# Straight busway section, 630 A

**Who and why**
- Electrical contractors run power from a building's switchboard to its distribution boards.
- They need a rigid, metal-housed length of three-phase, five-wire feeder instead of parallel cables: a short make-up length without tap-offs.

**Duty**
- 400 V, 50 Hz, 630 A continuously at 40 °C ambient, indoors; conductors at most 95 °C
- Heat loss at most 100 W
- Fault: 30 kA for 1 s, 63 kA peak; earth path 18 kA for 1 s. Conductors stay below 200 °C where they touch insulation
- Earth path at least half a phase's section
- IEC 61439-6; 1,000 V insulation, 8 kV impulse: clearance 8 mm, creepage 14 mm
- IP54 once joined
- Carries 900 N on a 125 mm square pad at mid-length
- At most 17 kg, for two fitters overhead

**Must fit our existing joint**
- 850 mm over the conductor tips; housing 111 wide, 128 high, ending 125 behind the tips
- Tips, from the top: earth 55 x 3, then L1, L2, L3 and neutral, each 55 x 5. Undersides 16 apart; L2 centred 1.5 above the housing's mid-height
- Contact plates overlap the tips by 35
- Metal guards above and below the joint, 88 clear, 110 wide
- The joint's insulator under the neutral is 9 thick and reaches to 33 from the housing
- Joint covers: M6 threads in both sides, 102 apart, 17 from the housing's end
- Hung on M10 bolts, or laid on 41 mm strut

**Safe fitting**
- A section offered upside down must stop before any contact touches, against a 500 N push.

**Making**
- 2,000 a year, by a switchgear metalwork shop
- Lengths vary by job: no major tool may be tied to the length
- Hand assembly at benches, with one press

# The design

The joint fixes the conductor's section before I start. A 55 x 5 bar with full round edges has 270 mm², so 630 A is 2.3 A/mm². In copper at 95 °C the three phases lose 3 x 630² x 22e-6 x 850 / 270 = 83 W. Aluminium has about 1.6 times the resistance and would lose 133 W, against 100 allowed. So the bars are hard-drawn copper, tinned for the contacts.

## Air between the bars, or none

The tips stand 16 mm apart, and the simple layout runs all five bars straight through at that pitch. It fits the height. But at 63 kA two neighbours push each other with 0.2 x 63² / 16 = 50 N per mm as thin wires, and about 26 as flat bars 55 wide. On supports 200 mm apart that bends a bar to 26 x 200² / 12 / 220 = about 394 MPa, more than hard copper bears, so it needs many insulating supports. The heat also has to cross still air.

The other way is to press the bars into one solid stack with only film between them, and fan them out at the ends. The film is 0.5 mm on every live face, so the pitch is 6 mm and the stack, with a 3 mm earth bar on top, is 27 mm high. Heat goes through metal and film into the housing. With about 0.45 m² of surface at 8 W/m²K, 83 W warms the housing by 23 K. I take the stack.

## A housing that has to hold 22 kN shut

The close pitch moves the fault load to the housing. Treating the bars as wide sheets, the repulsion over 600 mm is µ0 x I² x L / 2w = 27 kN; the field spreading at the edges lowers that to about 22 kN on the top and on the bottom.

A closed tube can't squeeze the stack. Bolts through the stack could, but each would need insulating in every bar. So I split the housing into four lengths of 6063-T6 extrusion: a U-shaped cover above and below, floor against the stack, and a channel on each side with its flanges outward. The channels give the outline of 111 x 128. Extrusions also suit the shop, since any length comes off the same dies.

A cover's floor spans 56 mm between the middles of its legs and carries 22,000 / 596 = 37 N per mm of length. At 4 mm thick it sees 37 x 56 / 8 / 2.67 = 97 MPa against a yield of 170. At 3 mm it would be at yield.

The legs are fixed to the webs above and below the stack, never through it. M6 screws in 6.6 holes could slip 0.6 mm at the first peak and leave the stack loose. I use 6 mm steel rivets in holes reamed through web and leg together, while the press holds the stack with 25 kN, more than the fault's thrust. The legs stop 1.5 mm short of the flanges, so each cover finds its height on its own stack. Eight rivets a cover share 22 kN: 2.75 kN each on average, or 97 MPa in shear, and about 105 in the hardest-worked.

The upper cover is a trough that catches water. A 5 mm drain goes through each wall at opposite ends, 0.6 mm over the floor. EPDM cords close the seams between covers and webs, and each flange's lip covers the end of a leg.

## From 6 mm to 16 mm at each end

L2 runs straight. L1 and L3 step out 10 mm, the neutral 20 mm and the earth bar 20.5 mm. The outer bars bend first, so each makes room for the next one inside it. All bends have a 12 mm centre-line radius, which tape can follow.

A wound sheet gives four even turns but can't go round a bend. So polyester sleeves cover the straight parts, and three half-lapped passes of polyester tape cover the bends, up to 47 mm from the tips. A plain butt between sleeve and tape would leave a short path to the copper. I step the sheet's ends, so that the tape overlaps them by 16 mm. An aramid liner lies along each web as a second barrier at the bars' edges.

Between housing and contact plates a bar is free for 90 mm. Even at the stack's full 37 N per mm it bends to 37 x 90² / 12 / 220 = 113 MPa.

At each mouth two moulded silicone combs centre the stack and reach into the vees between the round edges. They back 4 mm of gunned polyurethane, which stays elastic as the bars lengthen.

## Ends that carry the joint

A block of 6063-T6, 23 x 34 x 122, fills each end of each channel. Its M6 side threads run right through: screws from inside hold the block, and the joint cover's screws enter from outside. The guards are 3 mm plates of 5052-H32, screwed to the blocks. At 8,000 a year they justify a progressive die, whose strip is as wide as the plate so that the bends lie across the rolling direction. The webs are cut back 2 mm behind them, so the plates seat on tinned blocks and not on paint. Sealant fills the gap.

## Earth, and a section offered upside down

The earth bar lies bare on the upper cover's unpainted floor. At each end a 2 mm copper link also ties it to both blocks. Its two bolts stand in line, so the bar loses only one 8.7 mm hole at any section: 163 - 26 = 137 mm², just over half a phase. The link keeps at least 135 mm² as far as the first bolt. Clinch nuts sit under the bar, where no spanner reaches once the bars are stacked.

The joint's insulator enters below the neutral. On an inverted section it would enter between the earth bar and its guard, so that is where to block it. A separate stop would need its own fastening; instead I turn up the link's end as a lug, 72 mm from the housing. The insulator reaches to 33, so it butts 39 mm short of home, and the contacts need the last 35. At 500 N on its top edge the lug bends to 500 x 8 / 36.7 = 109 MPa, which half-hard copper takes, yielding at 180 or more.

## Closing it up

1. Wind sleeves and tapes on the live bars, and press the nuts into the earth bar.
2. Lay neutral, L3, L2, L1 and earth on the bottom cover, then the top cover.
3. Add combs and cords, and press the stack. Push on the channels, with blocks and liners already fitted.
4. Still under the press, drill, ream and rivet.
5. Gun sealant round the stack and strike it off on the blocks.
6. Bolt on the links, against a gauge slightly thicker than a plate. Slide the plates in and drive their screws.
7. Seal behind the plates and run in the cover screws.

Rivets, screws, clinch nuts, conical washers and tape are bought.

## Against the brief

- **Loss, 100 W:** to be tested. I calculate 83 W from plain resistance; alternating-current effects must stay within the other 17 W.
- **Conductors at 95 °C:** to be tested. I estimate a rise near 40 K, so about 80 °C.
- **Fault:** to be tested. 30 kA for 1 s is 111 A/mm² and should take a bar from 95 to about 185 °C. The rivets see roughly twice their catalogue load for lasting service during the peak, and the covers may settle by some hundredths of a millimetre. That stays open: the rivets' maker must confirm a load for a single peak, or each cover needs about sixteen rivets instead of eight.
- **Earth fault:** to be tested. The full bar heats like a phase. At the bolt holes I expect up to about 230 °C, but no insulation touches it there.
- **Earth section:** met at nominal size, but only just: 137 mm² at the bar's bolt holes, against 135. A bar 0.05 mm thin uses that up, so its drawing must allow nothing under 3 mm.
- **Clearance and creepage:** met at the bare tips, 11 mm apart and 11 mm from the guards against 8, and through the stepped joint, 16 mm against 14. To be tested where film or tape alone insulates: in the stack, at the lower guard's edge, 2 mm from the neutral's tape, and at the link bolts, which end 5 mm above L1's tape. There the insulation itself must pass the impulse test.
- **IP54:** to be tested on a joined run. The open ends have no protection.
- **900 N:** met. The pad bears over both webs. Four 11 mm holes take the M10 hangers. If only two of them bear, each takes (900 + 144) / 2 = 520 N with the section's weight, or 520 / (10 x 3) = 17 MPa on the web alone. Between hangers 460 mm apart the two webs bend to 1,044 x 460 / 4 / 16,400 = 7 MPa. Both are far below the yield of 170. On strut the section rests on two flanges 30 mm wide.
- **Mass, 17 kg:** met, about 14.7 kg, of which 9.4 is bars. That is above my first allowance of 12.8.
- **Joint sizes:** met, with 850 mm over the tips, 125 from tip to housing, 16 between undersides, 88 between guards, and threads 102 apart and 17 from the housing's end. Until the joint covers go on, the cover screws' heads stand 3.3 mm proud of the 111 on each side.
- **Upside down:** met, stopping 4 mm before contact.
- **Length-bound tools:** met; only the liner's simple cutting die follows the length.
- **2,000 a year with one press:** not shown. The press must clinch the nuts and hold each stack through drilling and riveting; its minutes per section have to be worked out before release.

The price of the riveted stack is that it can't be opened for repair. A damaged section is replaced.

design.py (build123d, millimetres) builds the pieces and their assembly, and ends with product, the parts list, where each made piece names the folder of its shop programs. Its other words: bodies: what moves as one, the first standing still; joins: how the copies of a body hold; joints: a tree, each at 0 in the pose drawn; order: each copy with the way it comes from, and how far; show: about six seconds of the product at work; set: formed after fitting; comes_out: pulls right out; in_place: wound, tied or threaded where it sits; carries: the load of its use; yearly: how many are made in a year; spec: the ratings, loads, sizes and flows of such a product; tools: tool points with their payload.

FILE: design.py
"""Compact sandwich busway: a straight five-wire feeder section for 630 A."""

from math import pi, radians, tan

from build123d import *


# Ratings (IEC 61439-6)
VOLTS, AMPS, HZ = 400, 630, 50
FAULT_KA = 30  # for 1 s, with a peak of 63 kA; it takes a bar from 95 to 185 C, and so does the 60% of it that the earth bar bears
FAULT_THRUST = 22000  # N on each cover: the bars repel at that peak, and lie hard on its floor. Its eight rivets take it in shear, at 105 MPa
HEAVY_LOAD = 900  # N: the standard's 90 kg
HANGER_LOAD = 520  # N: half of that load and of the section's weight on one hanger hole
KEY_PUSH = 500  # N: a fitter who forces a section that lies upside down against the joint pack
RESISTIVITY = 22e-6  # ohm mm: copper at 95 C

# Housing
HOUSING_L = 600
HOUSING_W = 111
HOUSING_H = 128
FLANGE_T = 2
WEB_T = 3
LEG_T = 3  # of the covers
FLOOR_T = 4  # of the covers
FLOOR_BEVEL = 0.5  # deep, across the bottom cover's ends: it keeps the sawn edges off the neutral's film
COVER_H = 47  # as extruded: the legs end 1.5 short of the lips, so the covers find their height on the pressed stack
HAUNCH_R = 2.5  # between floor and leg, behind the seal's groove
LIP = 4  # reaches over the cover's leg and keeps drips off the seam
PROFILE_R = 0.5  # corners of the extrusions
HANGER_D = 11  # ISO 273 clearance for an M10 hanger bolt
HANGER_SPAN = 460
HANGER_Z = 49  # from the housing's middle, like all holes; low enough for an ISO 7089 washer and a socket under the flange
RIVET_HOLE = 6  # reamed through web and leg together while the press holds the stack, so that the covers can't slip back
RIVET_COUNT = 4  # in a top row
RIVET_PITCH = 160
RIVET_Z = 26
LOW_RIVET_SPAN = 175  # the middle pair of a bottom row
CORNER_RIVET_SPAN = 465  # its first and its last
CORNER_RIVET_Z = 48
DRAIN_D = 5  # one through each wall of the top trough, at opposite ends
DRAIN_AT = 257  # from the middle of the length
DRAIN_SILL = 0.6  # over the trough's floor, and clear of the seam seal
NOTCH_L = 80  # a web's end is cut back level with the covers, so that the end plates seat on the blocks alone
NOTCH_R = 5

# Bars, hard-drawn. Their order, from the top PE, L1, L2, L3, N
LIVE_COUNT = 4  # three phases and a full neutral
BAR_L = 850
BAR_W = 55
BAR_T = 5
EARTH_T = 3  # 60% of a phase's section, and still half of it, 137 mm2, at a link nut's hole; it lies bare on the top cover's unpainted floor
BAR_LEAD_DEPTH = 0.8  # both faces of a tip are bevelled, to lift the splice plates
BAR_LEAD_ANGLE = 30  # also of the bottom cover's bevels
BAR_BEND_R = 12  # centre line, wide enough for the tape to follow
FAN_PITCH = 16  # of the tips' undersides
FAN_START = {"outer": 26, "neutral": 22, "earth": 8}  # first bend, beyond the housing's end: each bar makes room for the next one inside it
FAN_ANGLE = {"outer": 22, "neutral": 36, "earth": 45}  # the middle bar is straight
BARE_L = 47

# Insulation and seals
TURN_T = 0.125  # a turn of class B polyester film, or a half-lapped pass of tape
FILM_TURNS = 4  # of a live bar's sleeve
SLEEVE_REACH = {"middle": 35, "outer": 22, "neutral": 17}  # of the inmost turn, beyond the housing's end and short of the first bend
TAPE_PASSES = 3  # one fewer than the sleeve's turns: that leaves room for the tape's laps where the bars still lie close
SCARF_STEP = 8  # between the ends of two turns. Two steps lie under the tape, outside the housing: 1000 V asks for 14 of creepage
EDGE_ROOM = 1.5  # between the insulated bars and each web
LINER_T = 0.5
LINER_W = 26
THROAT_DEPTH = 4  # of the sealant over the fillers; it stays elastic and follows the bars as they warm
THROAT_VEE = 1.5  # root of the vee between two bars, which the sealant bridges
FILLER_L = 10
FILLER_BACK = 1.9  # free thickness beside a bar's edge, squeezed by a fifth
SEAL_D = 2
GROOVE_W = 2.8
GROOVE_DEPTH = 1.6  # squeezes the cord by a fifth
GROOVE_R = 0.4
GROOVE_Z = 2.4  # from the cover's face on the stack; the cord's ends meet the sealant
END_GAP = 2  # covers and webs end short of the blocks, and sealant fills the gap
BEAD_FOOT, BEAD_TOP = 36.5, 39  # of the sealant in the crease between an end plate's knee and the blocks

# End blocks
BLOCK_L = 34
BLOCK_GAP = 1  # to each flange
BLOCK_R = 0.5
BLOCK_ROWS = 102  # tapped right through: block screw from inside, joint cover from outside
HEAD_HOLE = 12  # in the cover's leg, open over the whole head of a block screw
WASHER_SEAT_D, WASHER_SEAT_DEPTH = 16, 1.8  # behind it, for the conical washer that bears on the web
BLOCK_TAP_L = 14  # for the plate screws
BOND_TAP_L = 10  # in the back; a wall parts it from the hole opposite
CHIP_ROOM = 3  # drilled past a blind thread
MOUTH = 0.5  # chamfer of tapped holes
HOLLOW_D, HOLLOW_DEPTH, HOLLOW_PITCH = 19, 20, 21  # two lightening holes, which the web covers
HOLLOW_Y = -2  # midway between the threads from front and back

# End plates
PLATE_W = 110  # 0.5 inside the blocks' faces, where the joint covers' gaskets close on the edges
PLATE_L = 125
PLATE_T = 3
PLATE_GAP = 88  # clear height, which centres the joint pack
PLATE_THROAT = 31  # between the legs of the upper and the lower plate
PLATE_CREASE = 28  # where the ramp ends, beyond the housing's end
PLATE_RAMP = 14
PLATE_BEND_R = 4
PLATE_CORNER_R = 8
PLATE_ROWS = 50  # keeps the holes two thicknesses from the bend

# Earth links: half a phase's section or more from the blocks to the first bolt (138 mm2 there, 208 through the bend)
LINK_T = 2
LINK_L = 72  # the key lug's face, beyond the housing's end
LINK_EDGE = 8  # from a screw to the upright's end
LINK_SHOULDER, LINK_WAIST = 12, 62  # beyond the housing's end: between them the tongue tapers to the bar's width
LINK_BEND_R = 2
LINK_CORNER_R = 3
LINK_HOLE = 7  # ISO 273 coarse, for the scatter in the earth bar's height
LINK_BOLTS_AT = (41, 57)  # beyond the housing's end, in line, so that no section of the earth bar has two holes
LINK_SLOT = 9  # takes up the scatter of the bends in link and bar

# Key of the maker's joint: a link ends in a lug that shuts the room between the earth bar and the upper end plate. The pack's outer
# insulator on the neutral's side, 9 thick, reaches to 33 from the housing's end, between the neutral and the lower end plate.
# On a section that lies upside down it butts end on against the lug, 4 before the tips reach the splice plates
LUG_GAP = 1  # under the upper end plate
LUG_CORNER_R = 1

# Standard parts
THREAD, PITCH = 6, 1  # of every screw: ISO 261 M6 coarse, class 8.8 or better, tightened to 9 N m
SCREW_HOLE = 6.6  # ISO 273
BLOCK_SCREW_L = 14
COVER_SCREW_L = 12
PLATE_SCREW_L = 16
LINK_BOLT_L = 12
SCREW_TIP = 0.6
BUTTON_D, BUTTON_H, BUTTON_RIM, BUTTON_TOP, BUTTON_R = 10.5, 3.3, 0.5, 5, 5  # ISO 7380 M6
KEY_AF, KEY_DEPTH = 4, 2.1  # its socket
HEX_AF, HEX_H, HEX_CHAMFER = 10, 4, 0.7  # ISO 4017 M6
NUT_D, NUT_H, NUT_SHANK_D, NUT_SHANK_L = 11, 4, 8.7, 0.9  # self-clinching M6
WASHER_ID, WASHER_OD, WASHER_T = 6.4, 14, 1.5  # DIN 6796 M6, pressed flat
RIVET_D, RIVET_HEAD_D, RIVET_HEAD_H, RIVET_RIM = 6, 11, 1.8, 0.5  # the shank is h9 as bought, and swells tight as it is set
RIVET_ROLL_D, RIVET_ROLL_H, RIVET_BORE, RIVET_BORE_DEPTH = 9, 1.2, 4.2, 1
FLUSH_HEAD_D, FLUSH_HEAD_ANGLE = 11.5, 120  # GB/T 954, the outer heads of the top rows

# Sizes that follow
END = HOUSING_L / 2
FILM_T = FILM_TURNS * TURN_T
TAPE_T = TAPE_PASSES * TURN_T
SCARF_L = (TAPE_PASSES - 1) * SCARF_STEP
STACK_PITCH = BAR_T + 2 * FILM_T
STACK_H = LIVE_COUNT * STACK_PITCH + EARTH_T
LIVE_ZS = [(k + 0.5) * STACK_PITCH - STACK_H / 2 for k in range(LIVE_COUNT)]
EARTH_Z = (STACK_H - EARTH_T) / 2
FAN_Z = LIVE_ZS[2]
FAN_STEP = FAN_PITCH - STACK_PITCH
FAN_RISE = {"middle": 0, "outer": FAN_STEP, "neutral": 2 * FAN_STEP, "earth": 2 * FAN_STEP + FILM_T}
FAN_TOP = FAN_Z + 2 * FAN_PITCH - BAR_T / 2 + EARTH_T
BAR_FLAT = BAR_W - BAR_T
BAR_AREA = BAR_FLAT * BAR_T + pi * BAR_T**2 / 4
BAR_LEAD_IN = BAR_LEAD_DEPTH / tan(radians(BAR_LEAD_ANGLE))
ROOM_W = BAR_W + 2 * (FILM_T + EDGE_ROOM)
VEE_SPAN = BAR_FLAT + 2 * THROAT_VEE
LINER_L = HOUSING_L - 2 * (THROAT_DEPTH + FILLER_L)
FLANGE_W = (HOUSING_W - ROOM_W) / 2 + LIP
COVER_L = HOUSING_L - 2 * END_GAP
TROUGH_W = ROOM_W - 2 * LEG_T
DRAIN_Z = (STACK_H + DRAIN_D) / 2 + FLOOR_T + DRAIN_SILL
WEB_FACE = ROOM_W / 2 + WEB_T
GRIP = WEB_T + LEG_T  # with the paint, within the rivets' 6.1 to 6.4
BLOCK_W = HOUSING_W / 2 - WEB_FACE
BLOCK_H = HOUSING_H - 2 * (FLANGE_T + BLOCK_GAP)
BLOCK_SPAN = HOUSING_W - BLOCK_W
BLOCK_REACH = HOUSING_L - BLOCK_L
PLATE_KNEE = (PLATE_GAP + PLATE_T) / 2 - (PLATE_CREASE - PLATE_T / 2) * tan(radians(PLATE_RAMP))
LINK_SPAN = BLOCK_SPAN + 2 * LINK_EDGE
LUG_TOP = PLATE_GAP / 2 - LUG_GAP

UP = (Align.CENTER, Align.CENTER, Align.MIN)
DOWN = (Align.CENTER, Align.CENTER, Align.MAX)

# Holes through a web and a cover's leg: (y, height above or depth below the housing's middle, diameter)
RIVET_YS = [(k - (RIVET_COUNT - 1) / 2) * RIVET_PITCH for k in range(RIVET_COUNT)]
HEAD_HOLES, SHANK_HOLES = ([(end * BLOCK_REACH / 2, BLOCK_ROWS / 2, d) for end in (-1, 1)] for d in (HEAD_HOLE, SCREW_HOLE))
HANGER_HOLES = [(end * HANGER_SPAN / 2, HANGER_Z, HANGER_D) for end in (-1, 1)]
TOP_RIVET_HOLES = [(y, RIVET_Z, RIVET_HOLE) for y in RIVET_YS]
BOTTOM_RIVET_HOLES = sorted((end * span / 2, z, RIVET_HOLE) for span, z in ((LOW_RIVET_SPAN, RIVET_Z), (CORNER_RIVET_SPAN, CORNER_RIVET_Z)) for end in (-1, 1))
DRAIN_HOLES = [(-DRAIN_AT, DRAIN_Z, DRAIN_D)]
TOP_HOLES = TOP_RIVET_HOLES + HEAD_HOLES + HANGER_HOLES + DRAIN_HOLES
BOTTOM_HOLES = BOTTOM_RIVET_HOLES + HEAD_HOLES
WEB_HOLES = TOP_RIVET_HOLES + SHANK_HOLES + HANGER_HOLES + DRAIN_HOLES + [(y, -z, d) for y, z, d in reversed(BOTTOM_RIVET_HOLES + SHANK_HOLES)]


def channel_profile():
    """The channel as extruded. The web's inner face lies on x = 0, the flanges point to +x."""
    with BuildSketch(Plane.XZ) as profile:
        Rectangle(WEB_T, HOUSING_H, align=(Align.MIN, Align.CENTER))
        with Locations([(-LIP, side * (HOUSING_H - FLANGE_T) / 2) for side in (-1, 1)]):
            Rectangle(FLANGE_W, FLANGE_T, align=(Align.MIN, Align.CENTER))
        fillet(profile.vertices(), PROFILE_R)
    return profile.sketch


def make_side_channel():
    profile = channel_profile()
    with BuildPart() as channel:
        extrude(profile, amount=END, both=True)
        with BuildSketch(Plane.YZ):
            with GridLocations(COVER_L + 2 * NOTCH_R, 0, 2, 1):
                SlotCenterToCenter(NOTCH_L, 2 * NOTCH_R, rotation=90)
        extrude(amount=WEB_T, mode=Mode.SUBTRACT)
        for y, z, d in WEB_HOLES:
            with Locations(Plane.YZ * Pos(y, z)):
                Hole(d / 2)
        with Locations([Plane.YZ.offset(WEB_T) * Pos(y, RIVET_Z) for y in RIVET_YS]):
            CounterSinkHole(RIVET_HOLE / 2, FLUSH_HEAD_D / 2, WEB_T, FLUSH_HEAD_ANGLE)
    return channel.part


def cover_profile():
    """The floor presses the stack on z = 0, and has a groove in each edge for a seam seal."""
    with BuildSketch(Plane.XZ) as profile:
        Rectangle(ROOM_W, COVER_H, align=(Align.CENTER, Align.MIN))
        with Locations((0, FLOOR_T)):
            RectangleRounded(TROUGH_W, COVER_H, HAUNCH_R, align=(Align.CENTER, Align.MIN), mode=Mode.SUBTRACT)
        rows = profile.vertices().group_by(Axis.Y)
        fillet(rows[0] + rows[-1], PROFILE_R)
        with Locations((-ROOM_W / 2, GROOVE_Z), (ROOM_W / 2, GROOVE_Z)):
            Rectangle(2 * GROOVE_DEPTH, GROOVE_W, mode=Mode.SUBTRACT)
        fillet(profile.vertices(Select.LAST), GROOVE_R)
    return profile.sketch


def cover(holes):
    """Each leg has the same holes, as seen from outside."""
    profile = cover_profile()
    with BuildPart() as trough:
        extrude(profile, amount=COVER_L / 2, both=True)
        for side in (1, -1):
            leg = Plane((side * ROOM_W / 2, 0, -STACK_H / 2), x_dir=(0, side, 0), z_dir=(side, 0, 0))
            for y, z, d in holes:
                with Locations(leg * Pos(y, z)):
                    Hole(d / 2, LEG_T + HAUNCH_R)
            with Locations([leg * Pos(y, z) for y, z, _ in HEAD_HOLES]):
                Hole(WASHER_SEAT_D / 2, WASHER_SEAT_DEPTH)
    return trough.part


def make_top_cover():
    return cover(TOP_HOLES)


def make_bottom_cover():
    blank, run = cover(BOTTOM_HOLES), FLOOR_BEVEL / tan(radians(BAR_LEAD_ANGLE))
    with BuildPart() as trough:
        add(blank)
        with BuildSketch(Plane.YZ):
            Polygon((COVER_L / 2 - run, 0), (COVER_L / 2, 0), (COVER_L / 2, FLOOR_BEVEL), align=None)
            mirror(about=Plane.YZ)
        extrude(amount=ROOM_W, both=True, mode=Mode.SUBTRACT)
    return trough.part


def make_end_block():
    """Stands between the flanges, either way up; the end plates bear on its +y face, the joint cover on +x. The tapped hole in its back takes a bonding lead's lug."""
    core = THREAD - PITCH
    with BuildPart() as block:
        with BuildSketch():
            RectangleRounded(BLOCK_W, BLOCK_L, BLOCK_R)
        extrude(amount=BLOCK_H / 2, both=True)
        for side in (-1, 1):
            with Locations(Plane((side * BLOCK_W / 2, 0, 0), x_dir=(0, 1, 0), z_dir=(side, 0, 0))):
                with GridLocations(0, BLOCK_ROWS, 1, 2):
                    CounterSinkHole(THREAD / 2, THREAD / 2 + MOUTH, BLOCK_W, 90)
        for side, rows, depth in ((1, (-1, 1), BLOCK_TAP_L), (-1, (-1,), BOND_TAP_L)):
            with Locations([Plane((0, side * BLOCK_L / 2, row * PLATE_ROWS / 2), z_dir=(0, side, 0)) for row in rows]):
                CounterSinkHole(THREAD / 2, THREAD / 2 + MOUTH, depth, 90)
                Hole(core / 2, depth + CHIP_ROOM)
        with Locations([Plane((-BLOCK_W / 2, HOLLOW_Y, row * HOLLOW_PITCH / 2), z_dir=(-1, 0, 0)) for row in (-1, 1)]):
            Hole(HOLLOW_D / 2, HOLLOW_DEPTH)
    return block.part


def make_end_plate():
    """Leg, ramp and tongue. The leg's back lies on y = 0, and z = 0 is the housing's middle."""
    leg, tongue = PLATE_T / 2, (PLATE_GAP + PLATE_T) / 2
    with BuildPart() as plate:
        with BuildLine(Plane.YZ):
            FilletPolyline((leg, PLATE_THROAT / 2), (leg, PLATE_KNEE), (PLATE_CREASE, tongue), (PLATE_L, tongue), radius=PLATE_BEND_R + PLATE_T / 2)
        with BuildSketch(Plane.XY.offset(PLATE_THROAT / 2)):
            Rectangle(PLATE_W, PLATE_T, align=(Align.CENTER, Align.MIN))
        sweep()
        fillet(plate.edges().filter_by(Axis.Z).group_by(Axis.Y)[-1], PLATE_CORNER_R)
        with Locations(Plane.XZ):
            with Locations((-BLOCK_SPAN / 2, PLATE_ROWS / 2), (BLOCK_SPAN / 2, PLATE_ROWS / 2)):
                Hole(SCREW_HOLE / 2)
    return plate.part


def fan_knees(kind):
    """The two bends of a bar's centre line at its +y end; the middle bar has none."""
    if not FAN_RISE[kind]:
        return []
    root = END + FAN_START[kind]
    return [(root, 0), (root + FAN_RISE[kind] / tan(radians(FAN_ANGLE[kind])), FAN_RISE[kind])]


def fan_height(kind, y):
    """The height of a bar's centre line at a y on its straight middle or on a tip."""
    return FAN_RISE[kind] if abs(y) > END + FAN_START.get(kind, 0) else 0


def centre_line(kind, start, stop):
    """A bar's centre line between two values of y."""
    knees = sorted((end * y, z) for y, z in fan_knees(kind) for end in (-1, 1) if start < end * y < stop)
    points = [(start, fan_height(kind, start)), *knees, (stop, fan_height(kind, stop))]
    with BuildLine(Plane.YZ) as line:
        if knees:
            FilletPolyline(points, radius=BAR_BEND_R)
        else:
            Line(points)
    return line.wire()


def square_to(path):
    return Plane(path @ 0, x_dir=(1, 0, 0), z_dir=path % 0)


def conductor(kind, thickness=BAR_T):
    """A round-edged bar whose bevelled ends step up to their place in the fan."""
    tip, rise = BAR_L / 2, FAN_RISE[kind]
    path = centre_line(kind, -tip, tip)
    with BuildPart() as bar:
        with BuildSketch(square_to(path)):
            SlotOverall(BAR_W, thickness)
        sweep(path=path)
        with BuildSketch(Plane.YZ):
            for end in (-1, 1):
                for side in (-1, 1):
                    face = rise + side * thickness / 2
                    corners = [(end * (tip - BAR_LEAD_IN), face), (end * tip, face - side * BAR_LEAD_DEPTH), (end * tip, face)]
                    Polygon(corners[:: end * side], align=None)
        extrude(amount=BAR_W, both=True, mode=Mode.SUBTRACT)
    return bar.part


def make_middle_phase_bar():
    return conductor("middle")


def make_outer_phase_bar():
    return conductor("outer")


def make_neutral_bar():
    return conductor("neutral")


def make_earth_bar():
    blank = conductor("earth", EARTH_T)
    with BuildPart() as bar:
        add(blank)
        with Locations([(0, end * (END + y)) for end in (-1, 1) for y in LINK_BOLTS_AT]):
            Hole(NUT_SHANK_D / 2)  # for the earth links' nuts
    return bar.part


def sleeve(kind):
    """Film on the straight part of a bar. The sheet's ends are cut in steps, so that the turns make a scarf for the tape."""
    steps = [((k + 1) * TURN_T, k * SCARF_STEP) for k in range(TAPE_PASSES - 1)] + [(FILM_T, SCARF_L)]
    with BuildPart() as film:
        for wall, setback in steps:
            with BuildSketch(Plane.XZ):
                SlotCenterToCenter(BAR_FLAT, BAR_T + 2 * wall)
                SlotCenterToCenter(BAR_FLAT, BAR_T, mode=Mode.SUBTRACT)
            extrude(amount=END + SLEEVE_REACH[kind] - setback, both=True)
    return film.part


def make_middle_phase_sleeve():
    return sleeve("middle")


def make_outer_phase_sleeve():
    return sleeve("outer")


def make_neutral_sleeve():
    return sleeve("neutral")


def tape(kind):
    """The wrap at a bar's +y end: each pass starts at a step of the sleeve's scarf, and runs on over both bends."""
    path, film = centre_line(kind, END + SLEEVE_REACH[kind] - SCARF_L, BAR_L / 2 - BARE_L), sleeve(kind)
    with BuildPart() as wrap:
        with BuildSketch(square_to(path)):
            SlotCenterToCenter(BAR_FLAT, BAR_T + 2 * TAPE_T)
            SlotCenterToCenter(BAR_FLAT, BAR_T, mode=Mode.SUBTRACT)
        sweep(path=path)
        add(film, mode=Mode.SUBTRACT)
    return wrap.part


def make_middle_phase_tape():
    return tape("middle")


def make_outer_phase_tape():
    return tape("outer")


def make_neutral_tape():
    return tape("neutral")


def make_edge_liner():
    with BuildPart() as liner:
        Box(LINER_W, LINER_L, LINER_T, align=UP)
    return liner.part


def make_seam_seal():
    """Soft round cord, at its free size."""
    with BuildPart() as seal:
        with BuildSketch(Plane.XZ):
            Circle(SEAL_D / 2)
        extrude(amount=COVER_L / 2, both=True)
    return seal.part


def make_trough_seal():
    """Sealant behind an end plate: a U on the ends of cover and webs, and a bead along each block out to the plate's edge. Origin as the plate's."""
    plate = make_end_plate()
    with BuildPart() as seal:
        with BuildSketch(Plane.XZ.offset(END_GAP)):
            with Locations((0, BEAD_TOP)):
                Rectangle(2 * WEB_FACE, BEAD_TOP - PLATE_THROAT / 2, align=(Align.CENTER, Align.MAX))
        extrude(amount=-END_GAP - PLATE_T)
        with BuildSketch(Plane.XZ):
            with Locations((0, BEAD_TOP)):
                Rectangle(PLATE_W, BEAD_TOP - BEAD_FOOT, align=(Align.CENTER, Align.MAX))
        extrude(amount=-PLATE_T)
        with BuildSketch(Plane.XZ):
            with Locations((0, STACK_H / 2 + FLOOR_T)):
                RectangleRounded(TROUGH_W, COVER_H, HAUNCH_R, align=(Align.CENTER, Align.MIN))
        extrude(amount=PLATE_T, both=True, mode=Mode.SUBTRACT)
        add(plate, mode=Mode.SUBTRACT)
    return seal.part


def stack_section():
    """The outline of the four sleeved bars and the earth bar."""
    with BuildSketch(Plane.XZ) as section:
        Rectangle(VEE_SPAN, STACK_H)
        with Locations([(0, z) for z in LIVE_ZS]):
            SlotCenterToCenter(BAR_FLAT, STACK_PITCH)
        with Locations((0, EARTH_Z)):
            SlotOverall(BAR_W, EARTH_T)
    return section.sketch


def make_throat_filler():
    """A rubber comb on the bars' +x edges, at its free size: it centres the stack between the webs and backs the sealant."""
    root, back = VEE_SPAN / 2, BAR_W / 2 + FILM_T + FILLER_BACK
    bars = stack_section()
    with BuildPart() as filler:
        with BuildSketch(Plane.XZ):
            with Locations((root, 0)):
                Rectangle(back - root, STACK_H, align=(Align.MIN, Align.CENTER))
        extrude(amount=FILLER_L / 2, both=True)
        extrude(bars, amount=FILLER_L, both=True, mode=Mode.SUBTRACT)
    return filler.part


def make_throat_seal():
    """Sealant round the stack and over the fillers, struck off level with the blocks' faces while the end is still open."""
    bars = stack_section()
    with BuildPart() as seal:
        with BuildSketch(Plane.XZ):
            Rectangle(ROOM_W, STACK_H)
        extrude(amount=THROAT_DEPTH)
        with BuildSketch(Plane.XZ):
            Rectangle(2 * WEB_FACE, PLATE_THROAT)
        extrude(amount=END_GAP)
        extrude(bars, amount=THROAT_DEPTH, both=True, mode=Mode.SUBTRACT)
    return seal.part


def make_earth_link():
    """The upright lies under both screws of the upper end plate, the tongue on the earth bar, and its end turns up as the key lug. Origin as the end plate's."""
    foot, upright, tongue, lug = PLATE_THROAT / 2, PLATE_T + LINK_T / 2, FAN_TOP + LINK_T / 2, LINK_L - LINK_T / 2
    half = [(LINK_SPAN / 2, 0), (LINK_SPAN / 2, LINK_SHOULDER), (BAR_W / 2, LINK_WAIST), (BAR_W / 2, LINK_L)]
    with BuildPart() as link:
        with BuildLine(Plane.YZ):
            FilletPolyline((upright, foot), (upright, tongue), (lug, tongue), (lug, LUG_TOP), radius=LINK_BEND_R + LINK_T / 2)
        with BuildSketch(Plane.XY.offset(foot)):
            with Locations((0, upright)):
                Rectangle(LINK_SPAN, LINK_T)
        sweep()
        fillet(link.edges().filter_by(Axis.Y).group_by(Axis.Z)[0], LINK_CORNER_R)
        with BuildSketch() as plan:
            Polygon(half + [(-x, y) for x, y in reversed(half)], align=None)
            fillet(plan.vertices().sort_by(Axis.Y)[2:-2], LINK_CORNER_R)
            with Locations([(0, y) for y in LINK_BOLTS_AT]):
                SlotOverall(LINK_SLOT, SCREW_HOLE, rotation=90, mode=Mode.SUBTRACT)
        extrude(amount=LUG_TOP, mode=Mode.INTERSECT)
        fillet(link.edges().filter_by(Axis.Y).group_by(Axis.Z)[-1], LUG_CORNER_R)
        with Locations(Plane.XZ):
            with Locations((-BLOCK_SPAN / 2, PLATE_ROWS / 2), (BLOCK_SPAN / 2, PLATE_ROWS / 2)):
                Hole(LINK_HOLE / 2)
    return link.part


def rivet_shank():
    """The shank of a semi-tubular rivet as set: down from z = 0, with the tip rolled over behind the grip."""
    with BuildPart() as shank:
        with BuildSketch(Plane.XZ):
            with BuildLine():
                Polyline((0, 0), (RIVET_D / 2, 0), (RIVET_D / 2, -GRIP), (RIVET_ROLL_D / 2, -GRIP))
                ThreePointArc((RIVET_ROLL_D / 2, -GRIP), ((RIVET_ROLL_D + RIVET_BORE) / 4, -GRIP - RIVET_ROLL_H), (RIVET_BORE / 2, -GRIP))
                Polyline((RIVET_BORE / 2, -GRIP), (0, RIVET_BORE_DEPTH - GRIP), (0, 0))
            make_face()
        revolve(axis=Axis.Z)
    return shank.part


def make_rivet():
    shank = rivet_shank()
    with BuildPart() as rivet:
        with BuildSketch(Plane.XZ):
            with BuildLine():
                TangentArc((0, RIVET_HEAD_H), (RIVET_HEAD_D / 2, RIVET_RIM), tangent=(1, 0))
                Polyline((RIVET_HEAD_D / 2, RIVET_RIM), (RIVET_HEAD_D / 2, 0), (0, 0), (0, RIVET_HEAD_H))
            make_face()
        revolve(axis=Axis.Z)
        add(shank)
    return rivet.part


def make_flush_rivet():
    shank = rivet_shank()
    with BuildPart() as rivet:
        Cone(RIVET_D / 2, FLUSH_HEAD_D / 2, (FLUSH_HEAD_D - RIVET_D) / 2 / tan(radians(FLUSH_HEAD_ANGLE / 2)), align=DOWN)
        add(shank)
    return rivet.part


def button_screw(length):
    with BuildPart() as screw:
        with BuildSketch(Plane.XZ):
            with BuildLine():
                Polyline((BUTTON_TOP / 2, BUTTON_H), (0, BUTTON_H), (0, 0), (BUTTON_D / 2, 0), (BUTTON_D / 2, BUTTON_RIM))
                RadiusArc((BUTTON_TOP / 2, BUTTON_H), (BUTTON_D / 2, BUTTON_RIM), BUTTON_R)
            make_face()
        revolve(axis=Axis.Z)
        Cylinder(THREAD / 2, length, align=DOWN)
        chamfer(screw.edges().group_by(Axis.Z)[0], SCREW_TIP)
        with BuildSketch(Plane.XY.offset(BUTTON_H)):
            RegularPolygon(KEY_AF / 2, 6, major_radius=False)
        extrude(amount=-KEY_DEPTH, mode=Mode.SUBTRACT)
    return screw.part


def make_block_screw():
    return button_screw(BLOCK_SCREW_L)


def make_cover_screw():
    return button_screw(COVER_SCREW_L)


def hexagon_bolt(length):
    with BuildPart() as bolt:
        Cylinder(HEX_AF / 2 + HEX_CHAMFER, HEX_H, align=UP)
        chamfer(bolt.edges().group_by(Axis.Z)[-1], HEX_CHAMFER)
        with BuildSketch():
            RegularPolygon(HEX_AF / 2, 6, major_radius=False)
        extrude(amount=HEX_H, mode=Mode.INTERSECT)
        Cylinder(THREAD / 2, length, align=DOWN)
        chamfer(bolt.edges().group_by(Axis.Z)[0], SCREW_TIP)
    return bolt.part


def make_link_bolt():
    return hexagon_bolt(LINK_BOLT_L)


def make_plate_screw():
    return hexagon_bolt(PLATE_SCREW_L)


def make_link_nut():
    """Pressed into the earth bar's underside, where no tool reaches once the bars are stacked."""
    with BuildPart() as nut:
        Cylinder(NUT_D / 2, NUT_H, align=UP)
        Cylinder(NUT_SHANK_D / 2, NUT_SHANK_L, align=DOWN)
        Hole(THREAD / 2)
    return nut.part


def make_conical_washer():
    with BuildPart() as washer:
        Cylinder(WASHER_OD / 2, WASHER_T, align=UP)
        Hole(WASHER_ID / 2)
    return washer.part


# Places. Most copies count from the near end, from the bottom, and from the right side.
MIDDLE = Pos(0, 0, HOUSING_H / 2)
AROUND, OVER, SAME = Rot(0, 0, 180), Rot(0, 180, 0), Location()
TO_X, TO_Y = Rot(0, 90, 0), Rot(-90, 0, 0)
ENDS = [MIDDLE * turn * Pos(0, END, 0) for turn in (AROUND, SAME)]
SIDES = [MIDDLE * turn for turn in (SAME, AROUND)]
BOTTOM, TOP = [MIDDLE * turn * Pos(0, 0, STACK_H / 2) for turn in (OVER, SAME)]
N, L3, L2, L1 = [MIDDLE * Pos(0, 0, z) * (OVER if z < FAN_Z else SAME) for z in LIVE_ZS]
PE = MIDDLE * Pos(0, 0, EARTH_Z)
PLATES = [end * turn for end in ENDS for turn in (OVER, SAME)]
BLOCKS = [end * turn * Pos(BLOCK_SPAN / 2, -BLOCK_L / 2, 0) for end, turns in zip(ENDS, ((OVER, SAME), (SAME, OVER))) for turn in turns]
FILLERS = [side * Pos(0, end * (LINER_L + FILLER_L) / 2, 0) for side in SIDES for end in (1, -1)]
SEAMS = [side * Pos(ROOM_W / 2 - GROOVE_DEPTH / 2, 0, row * (STACK_H / 2 + GROOVE_Z)) for side in SIDES for row in (-1, 1)]
RIVETS = [side * Pos(WEB_FACE, y, -z) * TO_X for side in SIDES for y, z, _ in BOTTOM_RIVET_HOLES]
FLUSH_RIVETS = [side * Pos(WEB_FACE, y, z) * TO_X for side in SIDES for y, z, _ in TOP_RIVET_HOLES]
BLOCK_HOLES = [(side, end * BLOCK_REACH / 2, (HOUSING_H + row * BLOCK_ROWS) / 2) for side in (1, -1) for end in (-1, 1) for row in (-1, 1)]
BLOCK_SEATS = [Pos(side * ROOM_W / 2, y, z) * Rot(0, -90 * side, 0) for side, y, z in BLOCK_HOLES]
PLATE_SEATS = [end * Pos(side * BLOCK_SPAN / 2, grip, row * PLATE_ROWS / 2) * TO_Y for end in ENDS for row, grip in ((-1, PLATE_T), (1, PLATE_T + LINK_T)) for side in (-1, 1)]
LINK_SEATS = [end * Pos(0, y, FAN_TOP + LINK_T) for end in ENDS for y in LINK_BOLTS_AT]

if __name__ == "__main__":
    side_channel, end_block, end_plate, earth_link = make_side_channel(), make_end_block(), make_end_plate(), make_earth_link()
    outer_phase_bar, outer_phase_sleeve = make_outer_phase_bar(), make_outer_phase_sleeve()
    neutral_tape, outer_phase_tape, middle_phase_tape = make_neutral_tape(), make_outer_phase_tape(), make_middle_phase_tape()
    edge_liner, throat_filler = make_edge_liner(), make_throat_filler()
    seam_seal, throat_seal, trough_seal = make_seam_seal(), make_throat_seal(), make_trough_seal()
    rivet, flush_rivet = make_rivet(), make_flush_rivet()
    block_screw, cover_screw, plate_screw = make_block_screw(), make_cover_screw(), make_plate_screw()
    link_bolt, link_nut, conical_washer = make_link_bolt(), make_link_nut(), make_conical_washer()
    assembly = Compound(children=[
        *[side * Pos(ROOM_W / 2, 0, 0) * side_channel for side in SIDES],  # Side channel
        BOTTOM * make_bottom_cover(),  # Bottom cover-1
        TOP * make_top_cover(),  # Top cover-1
        *[place * end_block for place in BLOCKS],  # End block
        *[place * end_plate for place in PLATES],  # End plate
        N * make_neutral_bar(),  # Neutral bar-1
        L3 * outer_phase_bar,  # Outer phase bar-1
        L2 * make_middle_phase_bar(),  # Middle phase bar-1
        L1 * outer_phase_bar,  # Outer phase bar-2
        PE * make_earth_bar(),  # Earth bar-1
        N * make_neutral_sleeve(),  # Neutral sleeve-1
        *[bar * outer_phase_sleeve for bar in (L3, L1)],  # Outer phase sleeve
        L2 * make_middle_phase_sleeve(),  # Middle phase sleeve-1
        *[N * turn * neutral_tape for turn in (AROUND, SAME)],  # Neutral tape
        *[bar * turn * outer_phase_tape for bar in (L3, L1) for turn in (AROUND, SAME)],  # Outer phase tape
        *[L2 * turn * middle_phase_tape for turn in (AROUND, SAME)],  # Middle phase tape
        *[side * Pos(ROOM_W / 2 - LINER_T, 0, 0) * TO_X * edge_liner for side in SIDES],  # Edge liner
        *[place * seam_seal for place in SEAMS],  # Seam seal
        *[place * throat_filler for place in FILLERS],  # Throat filler
        *[end * throat_seal for end in ENDS],  # Throat seal
        *[place * trough_seal for place in PLATES],  # Trough seal
        *[end * earth_link for end in ENDS],  # Earth link
        *[place * rivet for place in RIVETS],  # Rivet
        *[place * flush_rivet for place in FLUSH_RIVETS],  # Flush rivet
        *[seat * Pos(0, 0, WASHER_T) * block_screw for seat in BLOCK_SEATS],  # Block screw
        *[Pos(side * HOUSING_W / 2, y, z) * Rot(0, 90 * side, 0) * cover_screw for side, y, z in BLOCK_HOLES],  # Cover screw
        *[seat * conical_washer for seat in PLATE_SEATS + LINK_SEATS + BLOCK_SEATS],  # Conical washer
        *[seat * Pos(0, 0, WASHER_T) * plate_screw for seat in PLATE_SEATS],  # Plate screw
        *[seat * Pos(0, 0, WASHER_T) * link_bolt for seat in LINK_SEATS],  # Link bolt
        *[seat * Pos(0, 0, -LINK_T - EARTH_T) * OVER * link_nut for seat in LINK_SEATS],  # Link nut
    ])


def copies(piece, first, last):
    return [f"{piece}-{k}" for k in range(first, last + 1)]


def put(names, way, travel):
    return {"put": names, "from": way, "travel": travel}


RIGHT, LEFT, NEAR, FAR, ABOVE, BELOW = [1, 0, 0], [-1, 0, 0], [0, -1, 0], [0, 1, 0], [0, 0, 1], [0, 0, -1]
YELLOW_PAINT, YELLOW_TAPE = "#f0c32e paint", "#dfc63e plastic"
TAPE = {"bought": "polyester insulating tape 12 x 0.06, class B, self-adhesive", "material": "polyester film", "finish": YELLOW_TAPE}  # off the roll, wound by hand; its turns are drawn as one solid
SLEEVE = {"material": "insulation winding", "finish": YELLOW_TAPE}  # turns of polyester film, drawn as one solid
SEALANT = {"material": "cast polyurethane", "finish": "black plastic"}
FAULT_PRESSURE = round(10 * FAULT_THRUST / (BAR_FLAT * COVER_L), 1)  # bar, on the floors of both covers at once
WATTS_LOST = round(3 * AMPS**2 * RESISTIVITY * BAR_L / BAR_AREA)
COVERS = ["Bottom cover-1", "Top cover-1"]
COVER_SCREW_TURN = 360 * COVER_SCREW_L / PITCH
COVER_SCREWS = [f"cover screw {k}" for k in range(1, len(BLOCK_HOLES) + 1)]

# The four live paths, from the bottom, each a bar with its sleeve and two tapes: 400 V, 50 Hz, 630 A, fed and continued by the joint
# packs, and protected by the feeder's breaker. PE is bonded to the top cover along its length, and by a link at each end through
# tinned, sprung joints to both blocks and channels. There are no cables.
POLES = {
    "N": ("Neutral bar-1", "Neutral sleeve-1", copies("Neutral tape", 1, 2)),
    "L3": ("Outer phase bar-1", "Outer phase sleeve-1", copies("Outer phase tape", 1, 2)),
    "L2": ("Middle phase bar-1", "Middle phase sleeve-1", copies("Middle phase tape", 1, 2)),
    "L1": ("Outer phase bar-2", "Outer phase sleeve-2", copies("Outer phase tape", 3, 4)),
}


def pole_steps():
    """Each live bar gets its sleeve on the winder and its tapes on the bench, and is laid on the stack; the earth bar comes last."""
    for pole, (bar, film, tapes) in POLES.items():
        yield {"group": pole, "steps": [{"put": [bar]}, {"put": [film], "in_place": "wound"}, {"put": tapes, "in_place": "wound"}]}
        yield put([f"@{pole}"], ABOVE, 80)
    yield {"group": "PE", "steps": [{"put": ["Earth bar-1"]}, put(copies("Link nut", 1, 4), BELOW, 10)]}
    yield put(["@PE"], ABOVE, 80)


def side_steps():
    """Each channel gets its blocks in a bench jig, where a torque driver stands square on the open web.
    With the stack under the press, it is then pushed on over its fillers and cords."""
    for k, (side, out, inward) in enumerate((("right side", RIGHT, LEFT), ("left side", LEFT, RIGHT))):
        yield put(copies("Throat filler", 2 * k + 1, 2 * k + 2) + copies("Seam seal", 2 * k + 1, 2 * k + 2), out, 40)
        yield {"group": side, "steps": [
            {"put": [f"Side channel-{k + 1}"]},
            put([f"End block-{k + 1}", f"End block-{k + 3}"], out, 40),
            put(copies("Conical washer", 4 * k + 13, 4 * k + 16), inward, 20),
            put(copies("Block screw", 4 * k + 1, 4 * k + 4), inward, 30),
            put([f"Edge liner-{k + 1}"], inward, 20),
        ]}
        yield put([f"@{side}"], out, 60)


def end_steps():
    """Each link is set against a gauge 0.1 thicker than an end plate, and its bolts are torqued from above.
    The upper plate then slides down in the gauge's place."""
    for k, out in enumerate((NEAR, FAR)):
        lower, upper = copies("End plate", 2 * k + 1, 2 * k + 2)
        yield put([f"Earth link-{k + 1}"], ABOVE, 60)
        yield put(copies("Conical washer", 2 * k + 9, 2 * k + 10), ABOVE, 15)
        yield put(copies("Link bolt", 2 * k + 1, 2 * k + 2), ABOVE, 20)
        yield put([lower], BELOW, 60)
        yield put([upper], ABOVE, 60)
        yield put(copies("Conical washer", 4 * k + 1, 4 * k + 4), out, 130)
        yield put(copies("Plate screw", 4 * k + 1, 4 * k + 4), out, 160)


product = {
    "name": f"Compact sandwich busway section, {AMPS} A",
    "yearly": 2000,
    "pieces": {
        "Side channel": {"folder": "side_channel", "material": "aluminium 6063-T6", "finish": YELLOW_PAINT},
        "Top cover": {"folder": "top_cover", "material": "aluminium 6063-T6", "finish": YELLOW_PAINT},
        "Bottom cover": {"folder": "bottom_cover", "material": "aluminium 6063-T6", "finish": YELLOW_PAINT},
        "End block": {"folder": "end_block", "material": "aluminium 6063-T6", "finish": "tin"},
        "End plate": {"folder": "end_plate", "material": "aluminium 5052-H32", "finish": "tin"},
        "Neutral bar": {"folder": "neutral_bar", "material": "copper ETP", "finish": "tin"},
        "Outer phase bar": {"folder": "outer_phase_bar", "material": "copper ETP", "finish": "tin"},
        "Middle phase bar": {"folder": "middle_phase_bar", "material": "copper ETP", "finish": "tin"},
        "Earth bar": {"folder": "earth_bar", "material": "copper ETP", "finish": "tin"},
        "Earth link": {"folder": "earth_link", "material": "copper ETP", "finish": "tin"},
        "Neutral sleeve": {"folder": "neutral_sleeve", **SLEEVE},
        "Outer phase sleeve": {"folder": "outer_phase_sleeve", **SLEEVE},
        "Middle phase sleeve": {"folder": "middle_phase_sleeve", **SLEEVE},
        "Edge liner": {"folder": "edge_liner", "material": "aramid paper", "finish": "#e8dfc4 plastic"},
        "Seam seal": {"folder": "seam_seal", "material": "rubber EPDM", "finish": "black rubber"},
        "Throat filler": {"folder": "throat_filler", "material": "silicone", "finish": "black rubber"},
        "Throat seal": {"folder": "throat_seal", **SEALANT},
        "Trough seal": {"folder": "trough_seal", **SEALANT},
        "Neutral tape": TAPE,
        "Outer phase tape": TAPE,
        "Middle phase tape": TAPE,
        "Rivet": {"bought": "semi-tubular rivet 6 x 10, oval head, steel, grips 6.4", "material": "zinc steel", "finish": "zinc steel", "grams": 2.5, "set": True},
        "Flush rivet": {"bought": "semi-tubular rivet GB/T 954 6 x 10, countersunk painted head, steel, grips 6.4", "material": "zinc steel",
                        "finish": YELLOW_PAINT, "inside": "zinc steel", "grams": 2.2, "set": True},
        "Block screw": {"bought": f"ISO7380 M{THREAD}x{BLOCK_SCREW_L}", "finish": "zinc steel"},
        "Cover screw": {"bought": f"ISO7380 M{THREAD}x{COVER_SCREW_L}", "finish": "zinc steel"},  # ordered with a locking patch
        "Plate screw": {"bought": f"ISO4017 M{THREAD}x{PLATE_SCREW_L}", "finish": "zinc steel"},
        "Link bolt": {"bought": f"ISO4017 M{THREAD}x{LINK_BOLT_L}", "finish": "zinc steel"},
        "Link nut": {"bought": f"CLINCH M{THREAD}"},
        "Conical washer": {"bought": f"conical spring washer DIN 6796 M{THREAD}", "material": "spring steel", "finish": "zinc steel", "grams": 1.4},
    },
    "bodies": {"section": [], **{name: [f"Cover screw-{k}"] for k, name in enumerate(COVER_SCREWS, 1)}},
    "joins": [
        *[[wrap, under, "glue"] for bar, film, tapes in POLES.values() for wrap in tapes for under in (bar, film)],
        *[[seal, film, "glue"] for seal in copies("Throat seal", 1, 2) for _, film, _ in POLES.values()],
        *[[seal, wall, "glue"] for seal in copies("Throat seal", 1, 2) for wall in ["Earth bar-1", *copies("Side channel", 1, 2), *COVERS]],
        *[[seal, block, "glue"] for end in (1, 2) for block in copies("End block", 2 * end - 1, 2 * end)
          for seal in [f"Throat seal-{end}", *copies("Trough seal", 2 * end - 1, 2 * end)]],
        *[[f"Trough seal-{k}", wall, "glue"] for k, lid in enumerate(2 * COVERS, 1) for wall in (lid, f"End plate-{k}")],
        *[[liner, web, "glue"] for liner, web in zip(copies("Edge liner", 1, 2), copies("Side channel", 1, 2))],
        *[[nut, "Earth bar-1", "press"] for nut in copies("Link nut", 1, 4)],  # clinched: the copper flows into a groove in the shank
        *[[name, "Bottom cover-1", "stake"] for name in copies("Rivet", 1, len(RIVETS))],
        *[[name, "Top cover-1", "stake"] for name in copies("Flush rivet", 1, len(FLUSH_RIVETS))],
    ],
    # Nothing moves in service. The fitter takes the cover screws out, and fastens the joint covers with them; slots in the covers leave the joint 4 each way.
    "joints": [
        {"name": name, "type": "screw", "on": "section", "moves": name, "at": [side * HOUSING_W / 2, y, z], "axis": [side, 0, 0],
         "pitch": PITCH, "range": [0, COVER_SCREW_TURN], "comes_out": True}
        for name, (side, y, z) in zip(COVER_SCREWS, BLOCK_HOLES)
    ],
    "order": [
        {"put": ["Bottom cover-1"]},
        *pole_steps(),
        put(["Top cover-1"], ABOVE, 80),
        *side_steps(),  # the cords are tacked into their grooves with grease
        # The press beds the stack with 25 kN, more than a fault's thrust, and holds it while webs and legs are drilled, reamed and riveted.
        put(copies("Rivet", 1, 4) + copies("Flush rivet", 1, 4), RIGHT, 40),
        put(copies("Rivet", 5, 8) + copies("Flush rivet", 5, 8), LEFT, 40),
        {"put": copies("Throat seal", 1, 2), "in_place": "poured"},  # gunned in from the sides, with the section lying flat
        *end_steps(),
        {"put": copies("Trough seal", 1, 4), "in_place": "poured"},  # gunned in from the troughs; all the sealant cures together
        put(copies("Cover screw", 1, 4), RIGHT, 20),
        put(copies("Cover screw", 5, 8), LEFT, 20),
    ],
    "show": [
        {"move": {name: COVER_SCREW_TURN for name in COVER_SCREWS}, "seconds": 3},
        {"move": {name: 0 for name in COVER_SCREWS}, "seconds": 3},
    ],
    "carries": [{"on": copies("Side channel", 1, 2), "newtons": HEAVY_LOAD}],  # lying on its flanges; in service it hangs
    "spec": {
        "size": [BAR_L, HOUSING_W + 2 * BUTTON_H, HOUSING_H],
        "grams": 12800,
        "volts": VOLTS, "amps": AMPS, "hz": HZ, "ka": FAULT_KA, "bil_kv": 8, "watts_lost": WATTS_LOST, "cooling": "AN",
        "ip": 54,  # of the joined run
        "loads": [
            *[{"in": lid, "bar": FAULT_PRESSURE} for lid in COVERS],  # no fluid: the bars press on both floors for an instant
            {"on": "Side channel-1", "newtons": HANGER_LOAD, "way": ABOVE, "at": [WEB_FACE, HANGER_SPAN / 2, (HOUSING_H + HANGER_D) / 2 + HANGER_Z]},
            {"on": "Earth link-2", "newtons": KEY_PUSH, "way": NEAR, "at": [0, END + LINK_L, HOUSING_H / 2 + LUG_TOP - LINK_T]},
        ],
        "mates": [
            *[[bar, f"bar {BAR_W}x{BAR_T}"] for bar, _, _ in POLES.values()],
            ["Earth bar-1", f"bar {BAR_W}x{EARTH_T}"],
            *[[block, f"holes {BLOCK_ROWS}"] for block in copies("End block", 1, 4)],
        ],
        "swap": {"pull": RIGHT, "grip": "Side channel-1", "release": COVER_SCREWS[0], "live": False, "tools": True},  # all eight screws, the joint covers and both packs come out first
    },
}
